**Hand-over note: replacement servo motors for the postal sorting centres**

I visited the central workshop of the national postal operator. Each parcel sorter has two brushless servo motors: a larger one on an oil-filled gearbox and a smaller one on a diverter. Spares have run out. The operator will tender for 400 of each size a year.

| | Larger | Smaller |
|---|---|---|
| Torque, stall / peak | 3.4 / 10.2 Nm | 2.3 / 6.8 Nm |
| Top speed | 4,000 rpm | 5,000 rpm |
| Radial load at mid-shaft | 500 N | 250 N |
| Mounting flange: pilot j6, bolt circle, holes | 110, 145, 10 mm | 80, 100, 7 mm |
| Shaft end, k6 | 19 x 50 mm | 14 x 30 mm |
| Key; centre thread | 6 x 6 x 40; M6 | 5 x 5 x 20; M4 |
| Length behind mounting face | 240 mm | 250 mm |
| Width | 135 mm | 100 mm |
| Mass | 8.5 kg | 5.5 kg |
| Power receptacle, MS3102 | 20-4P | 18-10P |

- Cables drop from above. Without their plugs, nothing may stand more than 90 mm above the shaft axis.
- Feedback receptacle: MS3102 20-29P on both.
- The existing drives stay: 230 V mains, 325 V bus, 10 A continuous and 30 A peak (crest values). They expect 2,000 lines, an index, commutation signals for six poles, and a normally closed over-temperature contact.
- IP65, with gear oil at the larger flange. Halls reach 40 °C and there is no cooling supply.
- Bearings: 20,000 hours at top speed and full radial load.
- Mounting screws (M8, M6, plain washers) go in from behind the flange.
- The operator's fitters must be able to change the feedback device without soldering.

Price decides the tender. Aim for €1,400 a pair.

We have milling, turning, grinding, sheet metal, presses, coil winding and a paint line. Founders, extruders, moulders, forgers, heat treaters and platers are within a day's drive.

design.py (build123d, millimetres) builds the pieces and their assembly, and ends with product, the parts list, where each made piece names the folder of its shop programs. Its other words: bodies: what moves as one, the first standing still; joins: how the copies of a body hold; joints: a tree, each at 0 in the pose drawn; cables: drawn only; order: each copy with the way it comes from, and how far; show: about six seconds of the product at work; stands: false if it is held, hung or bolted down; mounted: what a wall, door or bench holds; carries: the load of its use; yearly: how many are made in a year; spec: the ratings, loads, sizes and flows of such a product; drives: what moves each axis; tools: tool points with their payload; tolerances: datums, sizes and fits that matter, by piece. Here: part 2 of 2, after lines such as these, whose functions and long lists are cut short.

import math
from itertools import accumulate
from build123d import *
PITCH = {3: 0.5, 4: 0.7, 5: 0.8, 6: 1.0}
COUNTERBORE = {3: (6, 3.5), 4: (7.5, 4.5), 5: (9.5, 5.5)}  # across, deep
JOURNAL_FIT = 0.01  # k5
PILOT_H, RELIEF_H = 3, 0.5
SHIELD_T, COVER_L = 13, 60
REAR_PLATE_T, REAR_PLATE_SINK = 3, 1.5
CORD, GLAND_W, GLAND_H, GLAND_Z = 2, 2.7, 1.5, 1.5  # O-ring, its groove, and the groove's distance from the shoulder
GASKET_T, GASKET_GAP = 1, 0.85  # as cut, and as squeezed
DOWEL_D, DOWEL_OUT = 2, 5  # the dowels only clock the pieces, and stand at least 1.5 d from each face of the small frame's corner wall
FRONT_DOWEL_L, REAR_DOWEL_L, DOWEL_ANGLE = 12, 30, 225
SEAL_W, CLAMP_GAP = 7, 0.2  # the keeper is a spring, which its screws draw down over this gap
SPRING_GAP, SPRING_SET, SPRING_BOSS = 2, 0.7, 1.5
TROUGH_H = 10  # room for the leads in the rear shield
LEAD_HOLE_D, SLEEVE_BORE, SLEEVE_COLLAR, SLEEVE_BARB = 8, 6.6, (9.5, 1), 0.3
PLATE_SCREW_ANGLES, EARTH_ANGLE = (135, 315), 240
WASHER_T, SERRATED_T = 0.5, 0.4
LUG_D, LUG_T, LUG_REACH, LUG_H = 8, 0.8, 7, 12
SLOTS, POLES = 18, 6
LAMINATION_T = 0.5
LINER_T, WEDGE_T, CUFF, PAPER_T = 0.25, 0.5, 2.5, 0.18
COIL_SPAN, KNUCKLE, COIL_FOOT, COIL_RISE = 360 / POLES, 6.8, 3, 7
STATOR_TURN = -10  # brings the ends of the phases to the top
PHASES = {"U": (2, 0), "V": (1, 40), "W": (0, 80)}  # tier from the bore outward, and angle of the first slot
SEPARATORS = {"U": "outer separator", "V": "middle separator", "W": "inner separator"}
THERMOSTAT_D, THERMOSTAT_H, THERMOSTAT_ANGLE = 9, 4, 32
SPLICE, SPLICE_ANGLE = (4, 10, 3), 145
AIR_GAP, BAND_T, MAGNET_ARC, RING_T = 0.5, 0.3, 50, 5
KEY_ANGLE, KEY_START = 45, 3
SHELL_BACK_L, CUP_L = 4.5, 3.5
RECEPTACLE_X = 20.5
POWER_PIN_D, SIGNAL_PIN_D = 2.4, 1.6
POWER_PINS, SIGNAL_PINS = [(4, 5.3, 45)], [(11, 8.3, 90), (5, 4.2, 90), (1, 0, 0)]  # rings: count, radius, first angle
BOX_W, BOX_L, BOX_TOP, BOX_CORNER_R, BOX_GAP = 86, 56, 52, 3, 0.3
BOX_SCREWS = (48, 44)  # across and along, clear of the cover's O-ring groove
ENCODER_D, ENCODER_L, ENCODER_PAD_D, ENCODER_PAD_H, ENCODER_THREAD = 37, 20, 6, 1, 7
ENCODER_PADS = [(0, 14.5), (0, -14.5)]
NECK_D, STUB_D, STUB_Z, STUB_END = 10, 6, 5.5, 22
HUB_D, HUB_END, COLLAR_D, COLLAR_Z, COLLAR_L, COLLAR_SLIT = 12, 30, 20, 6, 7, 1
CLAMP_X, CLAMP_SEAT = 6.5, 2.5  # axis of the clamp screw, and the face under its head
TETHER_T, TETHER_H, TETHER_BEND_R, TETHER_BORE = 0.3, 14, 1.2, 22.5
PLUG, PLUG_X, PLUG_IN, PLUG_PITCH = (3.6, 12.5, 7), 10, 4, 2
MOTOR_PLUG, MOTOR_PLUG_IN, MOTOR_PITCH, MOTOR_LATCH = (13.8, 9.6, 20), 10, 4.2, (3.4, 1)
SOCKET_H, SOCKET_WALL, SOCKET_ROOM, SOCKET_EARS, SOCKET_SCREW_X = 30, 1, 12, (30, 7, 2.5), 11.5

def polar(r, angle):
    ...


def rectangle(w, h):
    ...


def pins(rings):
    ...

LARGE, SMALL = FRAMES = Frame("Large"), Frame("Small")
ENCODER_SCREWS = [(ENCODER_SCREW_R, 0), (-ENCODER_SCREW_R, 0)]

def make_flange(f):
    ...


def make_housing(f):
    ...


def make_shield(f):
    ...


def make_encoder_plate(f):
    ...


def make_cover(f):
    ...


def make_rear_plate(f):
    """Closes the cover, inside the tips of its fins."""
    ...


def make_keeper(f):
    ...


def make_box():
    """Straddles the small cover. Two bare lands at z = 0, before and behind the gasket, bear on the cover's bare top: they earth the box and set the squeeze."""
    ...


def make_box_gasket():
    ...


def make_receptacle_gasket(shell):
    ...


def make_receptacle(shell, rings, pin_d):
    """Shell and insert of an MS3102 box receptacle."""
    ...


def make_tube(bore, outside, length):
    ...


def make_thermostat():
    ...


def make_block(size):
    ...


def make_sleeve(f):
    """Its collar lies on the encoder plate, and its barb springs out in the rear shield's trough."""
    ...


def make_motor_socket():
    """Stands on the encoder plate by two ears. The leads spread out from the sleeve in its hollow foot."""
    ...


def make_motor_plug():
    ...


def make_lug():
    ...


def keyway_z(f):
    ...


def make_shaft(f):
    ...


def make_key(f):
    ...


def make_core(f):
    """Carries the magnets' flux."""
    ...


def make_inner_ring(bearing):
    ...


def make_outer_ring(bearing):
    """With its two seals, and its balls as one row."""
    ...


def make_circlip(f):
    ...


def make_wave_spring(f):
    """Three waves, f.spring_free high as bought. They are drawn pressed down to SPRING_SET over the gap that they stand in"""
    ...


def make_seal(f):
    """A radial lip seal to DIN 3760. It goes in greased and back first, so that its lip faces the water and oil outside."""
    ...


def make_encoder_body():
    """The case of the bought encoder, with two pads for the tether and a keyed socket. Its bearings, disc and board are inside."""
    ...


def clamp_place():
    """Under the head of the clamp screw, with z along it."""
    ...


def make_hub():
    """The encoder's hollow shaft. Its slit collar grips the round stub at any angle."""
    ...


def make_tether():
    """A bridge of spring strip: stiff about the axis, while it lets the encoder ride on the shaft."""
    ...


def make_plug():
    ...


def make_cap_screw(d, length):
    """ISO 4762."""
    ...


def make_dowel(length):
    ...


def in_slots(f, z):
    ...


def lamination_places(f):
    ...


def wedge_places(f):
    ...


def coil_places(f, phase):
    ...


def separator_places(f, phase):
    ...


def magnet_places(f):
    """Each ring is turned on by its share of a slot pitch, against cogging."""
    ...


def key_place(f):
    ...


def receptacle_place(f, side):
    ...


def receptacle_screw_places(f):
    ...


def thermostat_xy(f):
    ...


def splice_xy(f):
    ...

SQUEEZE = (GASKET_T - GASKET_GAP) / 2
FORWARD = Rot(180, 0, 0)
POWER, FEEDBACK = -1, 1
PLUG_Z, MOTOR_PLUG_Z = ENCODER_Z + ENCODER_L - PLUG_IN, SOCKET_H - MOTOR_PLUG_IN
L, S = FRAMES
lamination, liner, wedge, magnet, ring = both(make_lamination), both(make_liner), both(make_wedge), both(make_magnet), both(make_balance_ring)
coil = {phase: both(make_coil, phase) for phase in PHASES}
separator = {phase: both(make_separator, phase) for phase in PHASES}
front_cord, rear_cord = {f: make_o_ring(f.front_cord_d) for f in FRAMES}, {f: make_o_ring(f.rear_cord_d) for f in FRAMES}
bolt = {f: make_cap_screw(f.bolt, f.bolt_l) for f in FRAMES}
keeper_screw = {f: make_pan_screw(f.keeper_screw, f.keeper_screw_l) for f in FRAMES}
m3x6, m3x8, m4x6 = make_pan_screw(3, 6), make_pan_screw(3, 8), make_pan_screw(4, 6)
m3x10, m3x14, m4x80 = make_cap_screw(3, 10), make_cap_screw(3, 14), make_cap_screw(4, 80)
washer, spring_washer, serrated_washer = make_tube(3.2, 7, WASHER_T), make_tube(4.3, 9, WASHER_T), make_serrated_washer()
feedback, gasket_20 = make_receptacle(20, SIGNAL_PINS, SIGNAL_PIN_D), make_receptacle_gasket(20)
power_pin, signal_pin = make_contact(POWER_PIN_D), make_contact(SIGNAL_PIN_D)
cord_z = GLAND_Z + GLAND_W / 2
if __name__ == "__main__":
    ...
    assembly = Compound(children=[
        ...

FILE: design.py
        *[receptacle_place(L, POWER) * Pos(*xy) * power_pin for xy in pins(POWER_PINS)],  # Large power contact

        S.at(0) * make_flange(S),  # Small flange-1
        S.at(S.flange_t) * make_housing(S),  # Small housing-1
        S.at(S.shield_z) * make_shield(S),  # Small rear shield-1
        S.at(S.plate_z) * make_encoder_plate(S),  # Small encoder plate-1
        S.at(S.cover_z) * make_cover(S),  # Small cover-1
        S.at(S.rear_z) * make_rear_plate(S),  # Small rear plate-1
        *[place * lamination[S] for place in lamination_places(S)],  # Small lamination
        *[place * liner[S] for place in in_slots(S, S.stack_z - CUFF)],  # Small slot liner
        *[place * wedge[S] for place in wedge_places(S)],  # Small slot wedge
        *[place * coil["U"][S] for place in coil_places(S, "U")],  # Small coil U
        *[place * coil["V"][S] for place in coil_places(S, "V")],  # Small coil V
        *[place * coil["W"][S] for place in coil_places(S, "W")],  # Small coil W
        *[place * separator["U"][S] for place in separator_places(S, "U")],  # Small outer separator
        *[place * separator["V"][S] for place in separator_places(S, "V")],  # Small middle separator
        *[place * separator["W"][S] for place in separator_places(S, "W")],  # Small inner separator
        S.at(0, turn=KEY_ANGLE) * make_shaft(S),  # Small shaft-1
        key_place(S) * make_key(S),  # Small key-1
        S.at(S.stack_z) * make_core(S),  # Small rotor core-1
        *[S.at(z) * ring[S] for z in (S.stack_z - RING_T, S.stack_z + S.stack_l)],  # Small balance ring
        *[place * magnet[S] for place in magnet_places(S)],  # Small magnet
        S.at(S.stack_z) * make_tube(S.magnet_d, S.magnet_d + 2 * BAND_T, S.stack_l),  # Small band-1
        S.at(S.front_bearing_z) * make_inner_ring(S.front_bearing),  # Small front bearing inner-1
        S.at(S.front_bearing_z) * make_outer_ring(S.front_bearing),  # Small front bearing outer-1
        S.at(S.rear_bearing_z) * make_inner_ring(S.rear_bearing),  # Small rear bearing inner-1
        S.at(S.rear_bearing_z) * make_outer_ring(S.rear_bearing),  # Small rear bearing outer-1
        S.at(S.front_bearing_z - S.clip_t) * make_circlip(S),  # Small circlip-1
        S.at(S.keeper_z) * make_keeper(S),  # Small keeper-1
        *[S.at(S.keeper_z + S.keeper_t, xy) * keeper_screw[S] for xy in S.keeper_screws],  # Small keeper screw
        S.at(S.spring_z - SPRING_SET / 2) * make_wave_spring(S),  # Small wave spring-1
        S.at(S.seal_z + SEAL_W) * FORWARD * make_seal(S),  # Small shaft seal-1
        *[S.at(z) * front_cord[S] for z in (S.flange_t + cord_z, S.plate_z - GLAND_H / 2)],  # Small inner O-ring
        *[S.at(z) * rear_cord[S] for z in (S.shield_z - cord_z, S.cover_z + cord_z, S.rear_z - GLAND_H / 2)],  # Small outer O-ring
        *[S.at(COUNTERBORE[S.bolt][1], xy) * FORWARD * bolt[S] for xy in S.front_bolts],  # Small flange bolt
        *[S.at(S.plate_z - COUNTERBORE[S.bolt][1], xy) * bolt[S] for xy in S.rear_bolts],  # Small shield bolt
        S.at(S.cover_z, (0, S.lead_r)) * make_sleeve(S),  # Small lead sleeve-1
        receptacle_place(S, POWER) * make_receptacle(S.power_shell, POWER_PINS, POWER_PIN_D),  # Small power receptacle-1
        *[receptacle_place(S, POWER) * Pos(*xy) * power_pin for xy in pins(POWER_PINS)],  # Small power contact
        S.on_top(S.flat - SQUEEZE) * make_box_gasket(),  # Box gasket-1
        S.on_top(S.flat) * make_box(),  # Connector box-1
        *[S.on_top(BOX_TOP - COUNTERBORE[3][1]) * Pos(*xy) * m3x14 for xy in rectangle(*BOX_SCREWS)],  # Box screw
        S.on_top(S.seat_y - SQUEEZE, -RECEPTACLE_X) * make_receptacle_gasket(18),  # Shell 18 gasket-1

        *[f.on_top(f.seat_y - SQUEEZE, x) * gasket_20 for f in FRAMES for x, shell in f.receptacles if shell == 20],  # Shell 20 gasket
        *[receptacle_place(f, FEEDBACK) * feedback for f in FRAMES],  # Feedback receptacle
        *[receptacle_place(f, FEEDBACK) * Pos(*xy) * signal_pin for f in FRAMES for xy in pins(SIGNAL_PINS)],  # Feedback contact
        *[place * serrated_washer for f in FRAMES for place in receptacle_screw_places(f)],  # Receptacle washer
        *[place * Pos(0, 0, SERRATED_T) * m3x8 for f in FRAMES for place in receptacle_screw_places(f)],  # Receptacle screw
        *[f.at(f.flange_t + DOWEL_OUT - FRONT_DOWEL_L, f.dowel) * make_dowel(FRONT_DOWEL_L) for f in FRAMES],  # Front dowel
        *[f.at(f.shield_z - DOWEL_OUT, f.dowel) * make_dowel(REAR_DOWEL_L) for f in FRAMES],  # Rear dowel
        *[f.at(f.cover_z - COUNTERBORE[3][1], xy) * m3x10 for f in FRAMES for xy in f.plate_screws],  # Plate screw
        *[f.at(f.rear_z + REAR_PLATE_T - REAR_PLATE_SINK, xy) * m4x80 for f in FRAMES for xy in f.cover_screws],  # Cover screw
        *[f.at(f.winding_end, thermostat_xy(f)) * make_thermostat() for f in FRAMES],  # Thermostat
        *[f.at(f.winding_end, splice_xy(f), SPLICE_ANGLE) * make_block(SPLICE) for f in FRAMES],  # Star splice
        *[f.at(f.cover_z, f.earth, EARTH_ANGLE) * make_lug() for f in FRAMES],  # Earth lug
        *[f.at(f.cover_z + LUG_T, f.earth) * spring_washer for f in FRAMES],  # Earth washer
        *[f.at(f.cover_z + LUG_T + WASHER_T, f.earth) * m4x6 for f in FRAMES],  # Earth screw
        *[f.at(f.cover_z, (0, f.lead_r)) * make_motor_socket() for f in FRAMES],  # Motor socket
        *[f.at(f.cover_z + SOCKET_EARS[2], xy) * m3x8 for f in FRAMES for xy in f.socket_screws],  # Socket screw
        *[f.at(f.cover_z + MOTOR_PLUG_Z, (0, f.lead_r)) * make_motor_plug() for f in FRAMES],  # Motor plug
        *[f.at(f.cover_z) * make_encoder_body() for f in FRAMES],  # Encoder body
        *[f.at(f.cover_z) * make_hub() for f in FRAMES],  # Encoder hub
        *[f.at(f.cover_z) * clamp_place() * make_cap_screw(3, 8) for f in FRAMES],  # Hub screw
        *[f.at(f.cover_z) * make_tether() for f in FRAMES],  # Encoder tether
        *[f.at(f.cover_z + TETHER_H - TETHER_T, xy) * FORWARD * m3x6 for f in FRAMES for xy in ENCODER_PADS],  # Tether screw
        *[f.at(f.cover_z + TETHER_T, xy) * washer for f in FRAMES for xy in ENCODER_SCREWS],  # Encoder washer
        *[f.at(f.cover_z + TETHER_T + WASHER_T, xy) * m3x6 for f in FRAMES for xy in ENCODER_SCREWS],  # Encoder screw
        *[f.at(f.cover_z + PLUG_Z, (PLUG_X, 0)) * make_plug() for f in FRAMES],  # Encoder plug
    ])

# ---------------------------------------------------------------- wiring

# Supply, from the external drive, which also holds the stop circuit and cuts the phases on a stop, an open thermostat or lost feedback:
#   phases U, V, W: 230 V class, 325 V bus; 6.8 A at stall and 20 A peak (large), 8 A and 24 A (small), crest values, so 17 A rms at the most;
#       power receptacle A, B, C (size 12 contacts, 23 A rms) -> 1.5 mm2 leads -> motor plug and socket (20 A rms) -> three coils in series -> star splice
#   earth: power receptacle D -> 1.5 mm2 lead, which no plug breaks -> lug on the encoder plate -> bolted metal faces of body, cover and connector box
#       -> screws and serrated washers -> the receptacles' shells; these faces, the threads and the lug's seat are masked from the paint
#   encoder: 5 V, 0.2 A; feedback receptacle -> 12 wires of 0.14 mm2 (supply; A, B, Z in RS-422 pairs; U, V, W) -> encoder plug
#   thermostat: the drive's 24 V input, 10 mA; feedback receptacle R, S -> two wires of 0.14 mm2 -> motor plug and socket -> thermostat
#   fuses and current limit are the drive's; no brake and no fan
# The receptacles are soldered and sleeved on the bench. Their leads lie in loops behind the encoder, so that both plugs are worked from the open rear.

POWER_WIRE, SIGNAL_WIRE, LINK_WIRE = 2.4, 1, 1.2
BEND = 3.2  # radius of a lead's bends, in its diameters
LOOP_X, LOOP_Y, LOOP_Z = 23, -16, 48  # the loop of the motor plug's leads
HARNESS = ("red", "black", "white", "grey", "#c8a878", "brown", "blue", "purple", "yellow", "orange", "pink", "black")  # green is kept for the earth
AFT = (0, 0, 1)


def wire(f, d, finish, *stops):
    """A lead through stops (point, direction) in the motor's frame."""
    return {"d": d, "finish": finish, "through": [["frame", f.point(*p), f.way(*Vector(w).normalized())] for p, w in stops]}


def bow(start, end, way):
    """The direction in which an arc leaves start, if it is to reach end heading that way."""
    chord, way = (Vector(end) - Vector(start)).normalized(), Vector(way).normalized()
    return tuple(chord * 2 * chord.dot(way) - way)


def round_the_axis(r, angle, z, sense=1):
    return (*polar(r, angle), z), (*polar(sense, angle + 90), 0)


def cups(f, side, rings):
    y = f.seat_y + GASKET_GAP - SHELL_BACK_L - CUP_L
    return [(side * RECEPTACLE_X + across, y, f.receptacle_z - along) for across, along in pins(rings)]


def laid(f, d, finish, *corners):
    """A lead along straight runs, with a bend at each corner."""
    path = FilletPolyline(*corners, radius=BEND * d).wire()
    marks = [0, *accumulate(edge.length / path.length for edge in path.order_edges())]
    return wire(f, d, finish, *[(tuple(path @ t), path % t) for t in marks])


def way_of(f, column, row, z):
    """One of the six ways of the motor plug and its socket."""
    return column * MOTOR_PITCH, f.lead_r + row * MOTOR_PITCH / 2, f.cover_z + z


def to_socket(f, r, angle, way):
    """Through the sleeve, at that place in its bore, and on to a contact."""
    x, y = polar(r, angle)
    return [*[((x, f.lead_r + y, z), AFT) for z in (f.shield_z + TROUGH_H, f.cover_z + SLEEVE_COLLAR[1])], (way_of(f, *way, SOCKET_ROOM), AFT)]


def service_loop(f, way, layer, side):
    """From the motor plug down behind the encoder, and across to the side of a receptacle."""
    x, y, z = way_of(f, *way, MOTOR_PLUG_Z + MOTOR_PLUG[2])
    back = f.cover_z + LOOP_Z + 3 * layer
    return [(x, y, z), (x, y, back), (x, LOOP_Y, back), (side * (LOOP_X - layer), LOOP_Y, back)]


def to_cup(f, cup):
    """The last run, which fans out from a bundle under the opening."""
    x, y, z = cup
    centre = math.copysign(RECEPTACLE_X, x)
    return [(0.72 * centre + 0.4 * (x - centre), y - 20, f.receptacle_z + 0.7 * (z - f.receptacle_z)), cup]


def over_end_turns(start, sleeve):
    """From start toward the sleeve, and into it by an arc of a quarter circle at most."""
    start, mouth = Vector(start), Vector(sleeve[0][0])
    foot, rise = Vector(mouth.X, mouth.Y, start.Z), mouth.Z - start.Z
    way, far = (foot - start).normalized(), (foot - start).length > rise
    arc = Edge.make_tangent_arc(mouth, -Vector(AFT), foot - way * rise if far else start)
    return [(tuple(start), way)] * far + [(tuple(arc @ t), -(arc % t)) for t in (1, 0.5)] + sleeve


def winding_links(f):
    """The jumpers between the coils of each phase, and the star point."""
    links = []
    for phase, (_, first) in PHASES.items():
        r, first = sum(f.tier(phase)) / 2, first + STATOR_TURN
        for k in (1, 2):
            start, end = first + 120 * k + COIL_SPAN + KNUCKLE, first + 120 * (k + 1) - KNUCKLE
            links.append(wire(f, LINK_WIRE, "copper", *[round_the_axis(r, a, f.winding_end - 4) for a in (start, end)]))
        sense = 1 if phase == "U" else -1
        start = (*polar(r, first + 120 + (20 if phase == "V" else 3)), f.winding_end)
        way = (*polar(sense, SPLICE_ANGLE + 90), 0)
        end = tuple(Vector(*splice_xy(f), f.winding_end + SPLICE[2] / 2) - Vector(way) * SPLICE[1] / 2)
        links.append(wire(f, LINK_WIRE, "copper", (start, bow(start, end, way)), (end, way)))
    return links


def power_leads(f):
    leads, (inner_rear, outer_rear, outer_front, inner_front) = [], sorted(cups(f, POWER, POWER_PINS), key=lambda p: round(math.atan2(p[2] - f.receptacle_z, p[0] + RECEPTACLE_X) % math.tau, 1))
    for phase, colour, angle, lane, way, layer, cup in (("W", "blue", 90, 270, (0, -1), 0, outer_front), ("V", "black", 93, 150, (-1, 1), 1, inner_front), ("U", "brown", 54, 30, (0, 1), 2, inner_rear)):
        start = (*polar(sum(f.tier(phase)) / 2, angle), f.winding_end + POWER_WIRE / 2 - 0.3)
        leads.append(wire(f, POWER_WIRE, f"{colour} plastic", *over_end_turns(start, to_socket(f, 1.45, lane, way))))
        leads.append(laid(f, POWER_WIRE, f"{colour} plastic", *service_loop(f, way, layer, POWER), *to_cup(f, cup)))
    x, y = (a + b for a, b in zip(f.earth, polar(LUG_REACH, EARTH_ANGLE - 90)))
    back = f.cover_z + LOOP_Z - 6
    leads.append(laid(f, POWER_WIRE, "green plastic", (x, y, f.cover_z + LUG_H), (x, y, back), (-LOOP_X - 3, 3, back), *to_cup(f, outer_rear)))
    return leads


def signal_leads(f):
    leads, contacts = [], sorted(cups(f, FEEDBACK, SIGNAL_PINS))
    for row, cup in zip((1, -1), contacts[len(HARNESS):]):
        start = Vector(*thermostat_xy(f), f.winding_end + THERMOSTAT_H / 2) + Vector(*polar(THERMOSTAT_D / 2 - 0.1, THERMOSTAT_ANGLE + 120 - 10 * row))
        leads.append(wire(f, SIGNAL_WIRE, "white plastic", *over_end_turns(start, to_socket(f, 2.4, 330 + 13 * row, (1, row)))))
        leads.append(laid(f, SIGNAL_WIRE, "white plastic", *service_loop(f, (1, row), (row + 1) / 2, FEEDBACK), *to_cup(f, cup)))
    rearmost_first = sorted(contacts[:len(HARNESS)], key=lambda cup: -cup[2])
    for rank in range(len(HARNESS) // 2):
        y, lane = (rank - 2.5) * PLUG_PITCH, (2.5 - rank) * 1.3
        back, high, rise = f.cover_z + LOOP_Z + 4 + lane, f.seat_y - 28 + lane, f.receptacle_z + lane
        for side, cup, colour in zip((-1, 1), sorted(rearmost_first[2 * rank:2 * rank + 2]), HARNESS[2 * rank:]):
            x, out = PLUG_X + side * PLUG_PITCH / 2, PLUG_X + 2 + side * PLUG_PITCH / 2
            corners = (x, y, f.cover_z + PLUG_Z + PLUG[2]), (x, y, back), (out, high, back), (out, high, rise), (out + 1, f.seat_y - 17, rise), cup
            leads.append(laid(f, SIGNAL_WIRE, f"{colour} plastic", *corners))
    return leads


# ---------------------------------------------------------------- the product

BLACK = "#1a1a22 paint"
ENCODER = "hollow-shaft optical encoder with bearings and plug, 37 mm, bore 6, 2000 lines, index, 6-pole commutation, RS-422, 5 V 0.2 A, 120 C"
CONNECTOR = "6-way keyed and latching connector with mounting ears, 4.2 mm pitch, 600 V 20 A, 125 C"


def copies(piece, count, first=1):
    return [f"{piece}-{k}" for k in range(first, first + count)]


def own(f, piece, count=1):
    """The copies of a piece that only this frame has."""
    return copies(f"{f.name} {piece}", count)


def shared(f, piece, count=1):
    """This frame's copies of a piece that both have."""
    return copies(piece, count, 1 + count * FRAMES.index(f))


def made(name, material, finish):
    return {name: {"folder": name.lower().replace(" ", "_"), "material": material, "finish": finish}}


def tapped_m3(start, end):
    return {"male": False, "d": 3, "pitch": PITCH[3], "from": start, "to": end}


def receptacle(shell, insert):
    """Shell and contacts of one bought unit."""
    name = f"MS3102E{shell}-{insert}P circular receptacle, 500 V, conductive black zinc finish"
    return ({"bought": name, "material": "aluminium 6061-T6", "finish": "#2e2b2c paint", "grams": 2 * shell - 8},
            {"bought": name, "material": "brass C360", "finish": "silver"})


def frame_pieces(f):
    n, pieces = f.name, {}
    for piece, material, finish in (
            ("flange", "aluminium 6061-T6", "aluminium"), ("housing", "aluminium 6063-T6", BLACK), ("rear shield", "aluminium 6061-T6", BLACK),
            ("encoder plate", "aluminium 6061-T6", BLACK), ("cover", "aluminium 6063-T6", BLACK), ("rear plate", "aluminium 5052-H32", BLACK),
            ("keeper", "spring steel", "blackened steel"),
            ("lamination", "electrical steel M400-50A", "steel"),
            ("slot liner", "PET", "white plastic"), ("slot wedge", "PET", "white plastic"),
            ("shaft", "steel C45", "steel"), ("rotor core", "free-cutting steel 11SMnPb30", "steel"), ("balance ring", "aluminium 6061-T6", "aluminium")):
        pieces |= made(f"{n} {piece}", material, finish)
    pieces[f"{n} slot liner"]["flexible"] = True  # a film, whose lips spring aside for the wire
    # Only the wire and the tapes are bought: the maker winds coils, separators and band in place
    coil = {"bought": f"enamelled copper wire {f.wire_d} mm, 200 C, {f.turns} turns", "material": "copper", "finish": "copper", "grams": f.coil_grams}
    tape = {"bought": f"aramid paper tape {2 * (f.end_turn - COIL_RISE) + f.tier_w:.0f} x {PAPER_T}", "material": "card", "finish": "#e6dcb4 plastic"}
    shell, contact = receptacle(f.power_shell, 4 if f is LARGE else 10)
    bought = {
        **{f"coil {phase}": coil for phase in PHASES}, **{separator: tape for separator in SEPARATORS.values()},
        "key": {"bought": f"parallel key DIN 6885 A {f.key_w}x{f.key_w}x{f.key_l}", "material": "steel C45", "finish": "steel"},
        "magnet": {"bought": f"NdFeB N38SH arc magnet {f.magnet_d:.1f} x {f.core_d} x {f.magnet_l:.0f}, {MAGNET_ARC} deg", "material": "mild steel S235", "finish": "nickel"},
        "band": {"bought": "glass banding tape in epoxy, 0.1 mm, three layers", "material": "PBT-GF30", "finish": "#c8b878 plastic"},
        **{f"{end} bearing {ring}": {"bought": f"BEARING {bearing[0]}"} for end, bearing in (("front", f.front_bearing), ("rear", f.rear_bearing)) for ring in ("inner", "outer")},
        "circlip": {"bought": f"circlip DIN 471 {f.front_bearing[1]}x{f.clip_t}", "material": "spring steel", "finish": "blackened steel", "flexible": True},
        "wave spring": {"bought": f"wave spring washer for a {f.rear_bearing[2]} mm bearing, {f.spring_t} thick, {f.spring_free} free, {f.preload} N at {SPRING_GAP} mm", "material": "spring steel", "finish": "blackened steel", "flexible": True},
        "shaft seal": {"bought": f"shaft seal DIN 3760 {f.front_bearing[1]}x{f.seal_d}x{SEAL_W} FKM", "material": "rubber FKM", "finish": "black rubber"},
        "inner O-ring": {"bought": f"ORING {f.front_cord_d:g}x{CORD}", "material": "rubber FKM"},
        "outer O-ring": {"bought": f"ORING {f.rear_cord_d:g}x{CORD}", "material": "rubber FKM"},
        "keeper screw": {"bought": f"ISO7045 M{f.keeper_screw}x{f.keeper_screw_l}"},
        "flange bolt": {"bought": f"ISO4762 M{f.bolt}x{f.bolt_l}", "finish": "zinc steel" if f is LARGE else "blackened steel"},
        "shield bolt": {"bought": f"ISO4762 M{f.bolt}x{f.bolt_l}"},
        "lead sleeve": {"bought": f"silicone cable sleeve with collar and barb, for an {LEAD_HOLE_D} mm hole", "material": "silicone", "finish": "black rubber"},
        "power receptacle": shell, "power contact": contact}
    return pieces | {f"{n} {piece}": entry for piece, entry in bought.items()}


def receptacle_gaskets(f):
    return copies("Shell 20 gasket", 2) if f is LARGE else ["Shell 18 gasket-1", "Shell 20 gasket-3"]


def rotor(f):
    return [*own(f, "shaft"), *own(f, "key"), *own(f, "rotor core"), *own(f, "balance ring", 2), *own(f, "magnet", POLES * f.magnet_rings), *own(f, "band"),
            *own(f, "front bearing inner"), *own(f, "rear bearing inner"), *own(f, "circlip"), *shared(f, "Encoder hub"), *shared(f, "Hub screw")]


def joins(f):
    # The screws of body, keeper and encoder go in with a locking sealant, which is not listed as glue; those that carry the earth go in dry
    # Varnish and epoxy wet all that touches; each piece is listed with one or two of its neighbours
    def pairs(these, that, how):
        return [[this, that[0], how] for this in these]

    stack, liners, wedges = own(f, "lamination", f.laminations), own(f, "slot liner", SLOTS), own(f, "slot wedge", SLOTS)
    coil_in = {(first // 20 + 6 * k + side) % SLOTS: copy for phase, (_, first) in PHASES.items() for k, copy in enumerate(own(f, f"coil {phase}", 3)) for side in (0, 3)}
    return [
        *[[a, b, "glue"] for a, b in zip(stack, stack[1:])],  # a film of class H epoxy, cured under pressure, so that no weld shorts the sheets
        *pairs(stack, own(f, "housing"), "press"),  # shrunk in
        *[[liners[k], other, "glue"] for k in range(SLOTS) for other in (coil_in[k], wedges[k])],  # impregnating varnish
        *pairs(liners, stack, "glue"),
        *[[paper, own(f, f"coil {phase}", 3)[k // 2], "glue"] for phase, separator in SEPARATORS.items() for k, paper in enumerate(own(f, separator, 6))],
        *pairs(shared(f, "Thermostat"), own(f, "coil V"), "glue"), *pairs(shared(f, "Star splice"), own(f, "coil U", 2)[1:], "glue"),
        *pairs([*own(f, "rotor core"), *own(f, "balance ring", 2), *own(f, "front bearing inner"), *own(f, "rear bearing inner"), *own(f, "key")], own(f, "shaft"), "press"),
        *pairs([*own(f, "magnet", POLES * f.magnet_rings), *own(f, "balance ring", 2)], own(f, "rotor core"), "glue"), *pairs(own(f, "band"), own(f, "magnet"), "glue"),
        *pairs([*own(f, "shaft seal"), *shared(f, "Front dowel")], own(f, "flange"), "press"),
        *pairs(shared(f, "Rear dowel"), own(f, "rear shield"), "press"), *pairs(own(f, "lead sleeve"), own(f, "encoder plate"), "press"),
        *pairs(shared(f, "Encoder hub"), own(f, "shaft"), "clamp")]


def order(f):
    rear, front, top = f.way(0, 0, 1), f.way(0, 0, -1), f.way(0, 1, 0)
    keyside = f.way(*polar(1, 90 + KEY_ANGLE), 0)
    inner_cord, outer_cord = own(f, "inner O-ring", 2), own(f, "outer O-ring", 3)
    magnets, rings, gaskets = own(f, "magnet", POLES * f.magnet_rings), own(f, "balance ring", 2), receptacle_gaskets(f)

    def put(these, way=None, travel=30):
        return {"put": these, "from": way, "travel": travel} if way else {"put": these}

    def wind(these):
        return {"put": these, "in_place": "wound"}

    def group(name, *steps):
        return {"group": f"{f.name.lower()} {name}", "steps": list(steps)}

    def built(name):
        return [f"@{f.name.lower()} {name}"]

    def bearing(end):
        return [*own(f, f"{end} bearing inner"), *own(f, f"{end} bearing outer")]

    box = [put(["Box gasket-1"], top), put(["Connector box-1"], top), put(copies("Box screw", 4), top)] if f is SMALL else []
    return [
        group("flange", put(own(f, "flange")), put(shared(f, "Front dowel"), rear), put(inner_cord[:1], rear)),
        group("rotor", put(own(f, "shaft")), put(rings[:1], rear, 140), put(own(f, "rotor core"), rear, 140),
              *[put(magnets[k:k + POLES], rear, 140) for k in range(0, len(magnets), POLES)], put(rings[1:], rear, 70), wind(own(f, "band")),
              put(bearing("rear"), rear, 50), put(own(f, "keeper"), front, 90), put(bearing("front"), front, 90), put(own(f, "circlip"), front, 90),
              put(built("flange"), front, 90), put(own(f, "keeper screw", 3), rear)),
        group("shield", put(own(f, "rear shield")), put(shared(f, "Rear dowel"), rear, 40), put(outer_cord[:1], front), put(inner_cord[1:], rear)),
        group("plate", put(own(f, "encoder plate")), put(outer_cord[1:2], rear)),
        group("encoder", put([*shared(f, "Encoder body"), *shared(f, "Encoder hub")]), put(shared(f, "Encoder tether"), front), put(shared(f, "Tether screw", 2), front)),
        group("cover", put(own(f, "cover")), *box, put(gaskets, top),
              put([*own(f, "power receptacle"), *own(f, "power contact", 4)], top), put([*shared(f, "Feedback receptacle"), *shared(f, "Feedback contact", 17)], top),
              put(shared(f, "Receptacle washer", 8), top), put(shared(f, "Receptacle screw", 8), top)),
        *[put([copy], rear, LAMINATION_T) for copy in own(f, "lamination", f.laminations)], put(own(f, "slot liner", SLOTS), rear, f.stack_l + 2 * CUFF),
        *[wind(these) for phase, separator in SEPARATORS.items() for these in (own(f, f"coil {phase}", 3), own(f, separator, 6))],
        put(own(f, "slot wedge", SLOTS), rear, f.stack_l + f.end_turn + 2 * CUFF), put([*shared(f, "Thermostat"), *shared(f, "Star splice")], rear),
        # The hot housing drops over the stator down to its shoulder. Its angle only has to bring the leads to the top, within 5 degrees.
        put(own(f, "housing"), front, f.housing_l - 10),
        put(built("rotor"), front, f.cover_z + STUB_END), put(own(f, "flange bolt", 4), front),
        put(built("shield"), rear, 60), put(own(f, "shield bolt", 4), rear), put(own(f, "wave spring"), rear, 40),
        put(built("plate"), rear, 40), put(shared(f, "Plate screw", 2), rear), put(own(f, "lead sleeve"), rear),
        put(built("encoder"), rear), put(shared(f, "Encoder washer", 2), rear, 40), put(shared(f, "Encoder screw", 2), rear, 40),
        # Commutation: a direct current from U to V holds the rotor, the loose hub is turned to the rising edge of track U and clamped, and the tether's slots trim it.
        put(shared(f, "Hub screw"), top), put(shared(f, "Motor socket"), rear, 40), put(shared(f, "Socket screw", 2), rear, 40),
        put(built("cover"), rear, 40),  # over its O-ring, which like the others is greased
        put(shared(f, "Earth lug"), rear, COVER_L), put(shared(f, "Earth washer"), rear, COVER_L), put(shared(f, "Earth screw"), rear, COVER_L + 10),
        put([*shared(f, "Motor plug"), *shared(f, "Encoder plug")], rear, 45), put(outer_cord[2:], rear), put(own(f, "rear plate"), rear), put(shared(f, "Cover screw", 4), rear, 90),
        put(own(f, "shaft seal"), front, 70), put(own(f, "key"), keyside)]


def tolerances(f):
    """The faces that the machine's register and coupling take, and the two fits that carry the torque."""
    def skin(d, z, size):
        return {"at": [d / 2, 0, z], "size": size}

    middle = f.stack_z + f.stack_l / 2
    shaft_end = skin(f.shaft_d + JOURNAL_FIT, keyway_z(f), [round(limit - JOURNAL_FIT, 3) for limit in f.shaft_limits])
    return {f"{f.name} flange": {"features": [skin(f.pilot_d, -PILOT_H / 2, list(f.pilot_limits))]},  # ground, since j6 is finer than the lathe holds
            f"{f.name} housing": {"features": [skin(f.stator_d, middle - f.flange_t, "H7")]},
            f"{f.name} shaft": {"features": [shaft_end, skin(f.seat_d + f.core_fit, middle, "h5")]}}


def shaft_joint(f):
    return f"{f.name.lower()} shaft"


product = {
    "name": "H-series brushless servo motors, frames 121 and 89",
    "yearly": 400,
    "pieces": {
        **frame_pieces(LARGE), **frame_pieces(SMALL),
        **made("Connector box", "aluminium 6061-T6", BLACK), **made("Box gasket", "rubber NBR", "black rubber"),
        **made("Shell 20 gasket", "rubber NBR", "black rubber"), **made("Shell 18 gasket", "rubber NBR", "black rubber"),
        **made("Encoder tether", "stainless spring steel 301", "stainless steel"),
        **dict(zip(("Feedback receptacle", "Feedback contact"), receptacle(20, 29))),
        "Receptacle screw": {"bought": "ISO7045 M3x8", "finish": "blackened steel"},
        "Receptacle washer": {"bought": "serrated lock washer DIN 6798 A 3.2", "material": "spring steel", "finish": "blackened steel"},
        "Box screw": {"bought": "ISO4762 M3x14", "finish": "blackened steel"},
        "Cover screw": {"bought": "ISO4762 M4x80", "finish": "blackened steel"},
        "Plate screw": {"bought": "ISO4762 M3x10"},
        "Earth screw": {"bought": "ISO7045 M4x6"},
        "Earth washer": {"bought": "DIN137 M4"},
        "Encoder washer": {"bought": "ISO7089 M3"},
        "Encoder screw": {"bought": "ISO7045 M3x6"},
        "Tether screw": {"bought": "ISO7045 M3x6"},
        "Hub screw": {"bought": "ISO4762 M3x8"},
        "Socket screw": {"bought": "ISO7045 M3x8"},
        "Front dowel": {"bought": f"ISO2338 {DOWEL_D}x{FRONT_DOWEL_L}"},
        "Rear dowel": {"bought": f"ISO2338 {DOWEL_D}x{REAR_DOWEL_L}"},
        "Thermostat": {"bought": "bimetal thermostat, normally closed, 150 C, 250 V 2.5 A", "material": "PBT-GF30", "finish": "white plastic", "grams": 1.5},
        "Star splice": {"bought": "insulated parallel crimp splice 4 mm2", "material": "copper", "finish": "yellow plastic", "grams": 1},
        "Earth lug": {"bought": "ring terminal M4, 1.5 mm2, upright barrel", "material": "copper", "finish": "tin"},
        "Encoder body": {"bought": ENCODER, "material": "aluminium 6061-T6", "finish": "aluminium", "grams": 40,
                         "threads": [tapped_m3((*xy, TETHER_H), (*xy, TETHER_H + ENCODER_THREAD)) for xy in ENCODER_PADS]},
        "Encoder hub": {"bought": ENCODER, "material": "stainless steel 303", "finish": "stainless steel", "grams": 24,
                        "threads": [tapped_m3(*[(CLAMP_X, y, COLLAR_Z + COLLAR_L / 2) for y in (-COLLAR_SLIT / 2, -COLLAR_L)])]},
        "Encoder plug": {"bought": ENCODER, "material": "PA6", "finish": "white plastic"},
        "Motor socket": {"bought": CONNECTOR, "material": "PA6-GF30 V0", "finish": "black plastic"},
        "Motor plug": {"bought": CONNECTOR, "material": "PA6-GF30 V0", "finish": "black plastic"},
    },
    "bodies": {"frame": [], **{f"{f.name.lower()} rotor": rotor(f) for f in FRAMES}},
    "joins": joins(LARGE) + joins(SMALL),
    "tolerances": tolerances(LARGE) | tolerances(SMALL),
    "joints": [{"name": shaft_joint(f), "type": "hinge", "on": "frame", "moves": f"{f.name.lower()} rotor", "at": f.point(0, 0, 0), "axis": f.way(0, 0, 1)} for f in FRAMES],
    "drives": [{"joint": shaft_joint(f), "by": [*own(f, "coil W"), *own(f, "magnet")], "rated": f.stall_nm, "peak": f.peak_nm, "speed": 6 * f.rpm, "brake": False} for f in FRAMES],
    # The payload is the rated radial load at the middle of the shaft end, given as a mass
    "tools": [{"on": own(f, "shaft")[0], "at": f.point(0, 0, -f.shaft_l / 2), "payload_kg": round(f.side_load / 9.81)} for f in FRAMES],
    "cables": [lead for f in FRAMES for lead in (*power_leads(f), *winding_links(f), *signal_leads(f))],
    "order": order(LARGE) + order(SMALL),
    "show": [{"move": {"large shaft": 90, "small shaft": -90}, "seconds": 0.8},
             {"move": {"large shaft": -180, "small shaft": 180}, "seconds": 1.2},
             {"move": {"large shaft": 900, "small shaft": 1620}, "seconds": 2.8, "steady": True},
             {"move": {"large shaft": 720, "small shaft": 1440}, "seconds": 1.2}],
    "carries": [{"on": own(f, "shaft"), "newtons": f.side_load} for f in FRAMES],
    "stands": False,  # in use each motor is bolted on by its flange
    "mounted": ["Large flange-1", "Small flange-1"],
    "spec": {"grams": 7300 + 4600,
             "volts": 230, "ip": 65,  # with the plugs screwed on
             "loads": [{"joint": shaft_joint(f), "newton_metres": f.peak_nm} for f in FRAMES],
             "mates": [["Large flange-1", "PCD 145"], ["Small flange-1", "PCD 100"]]},
}
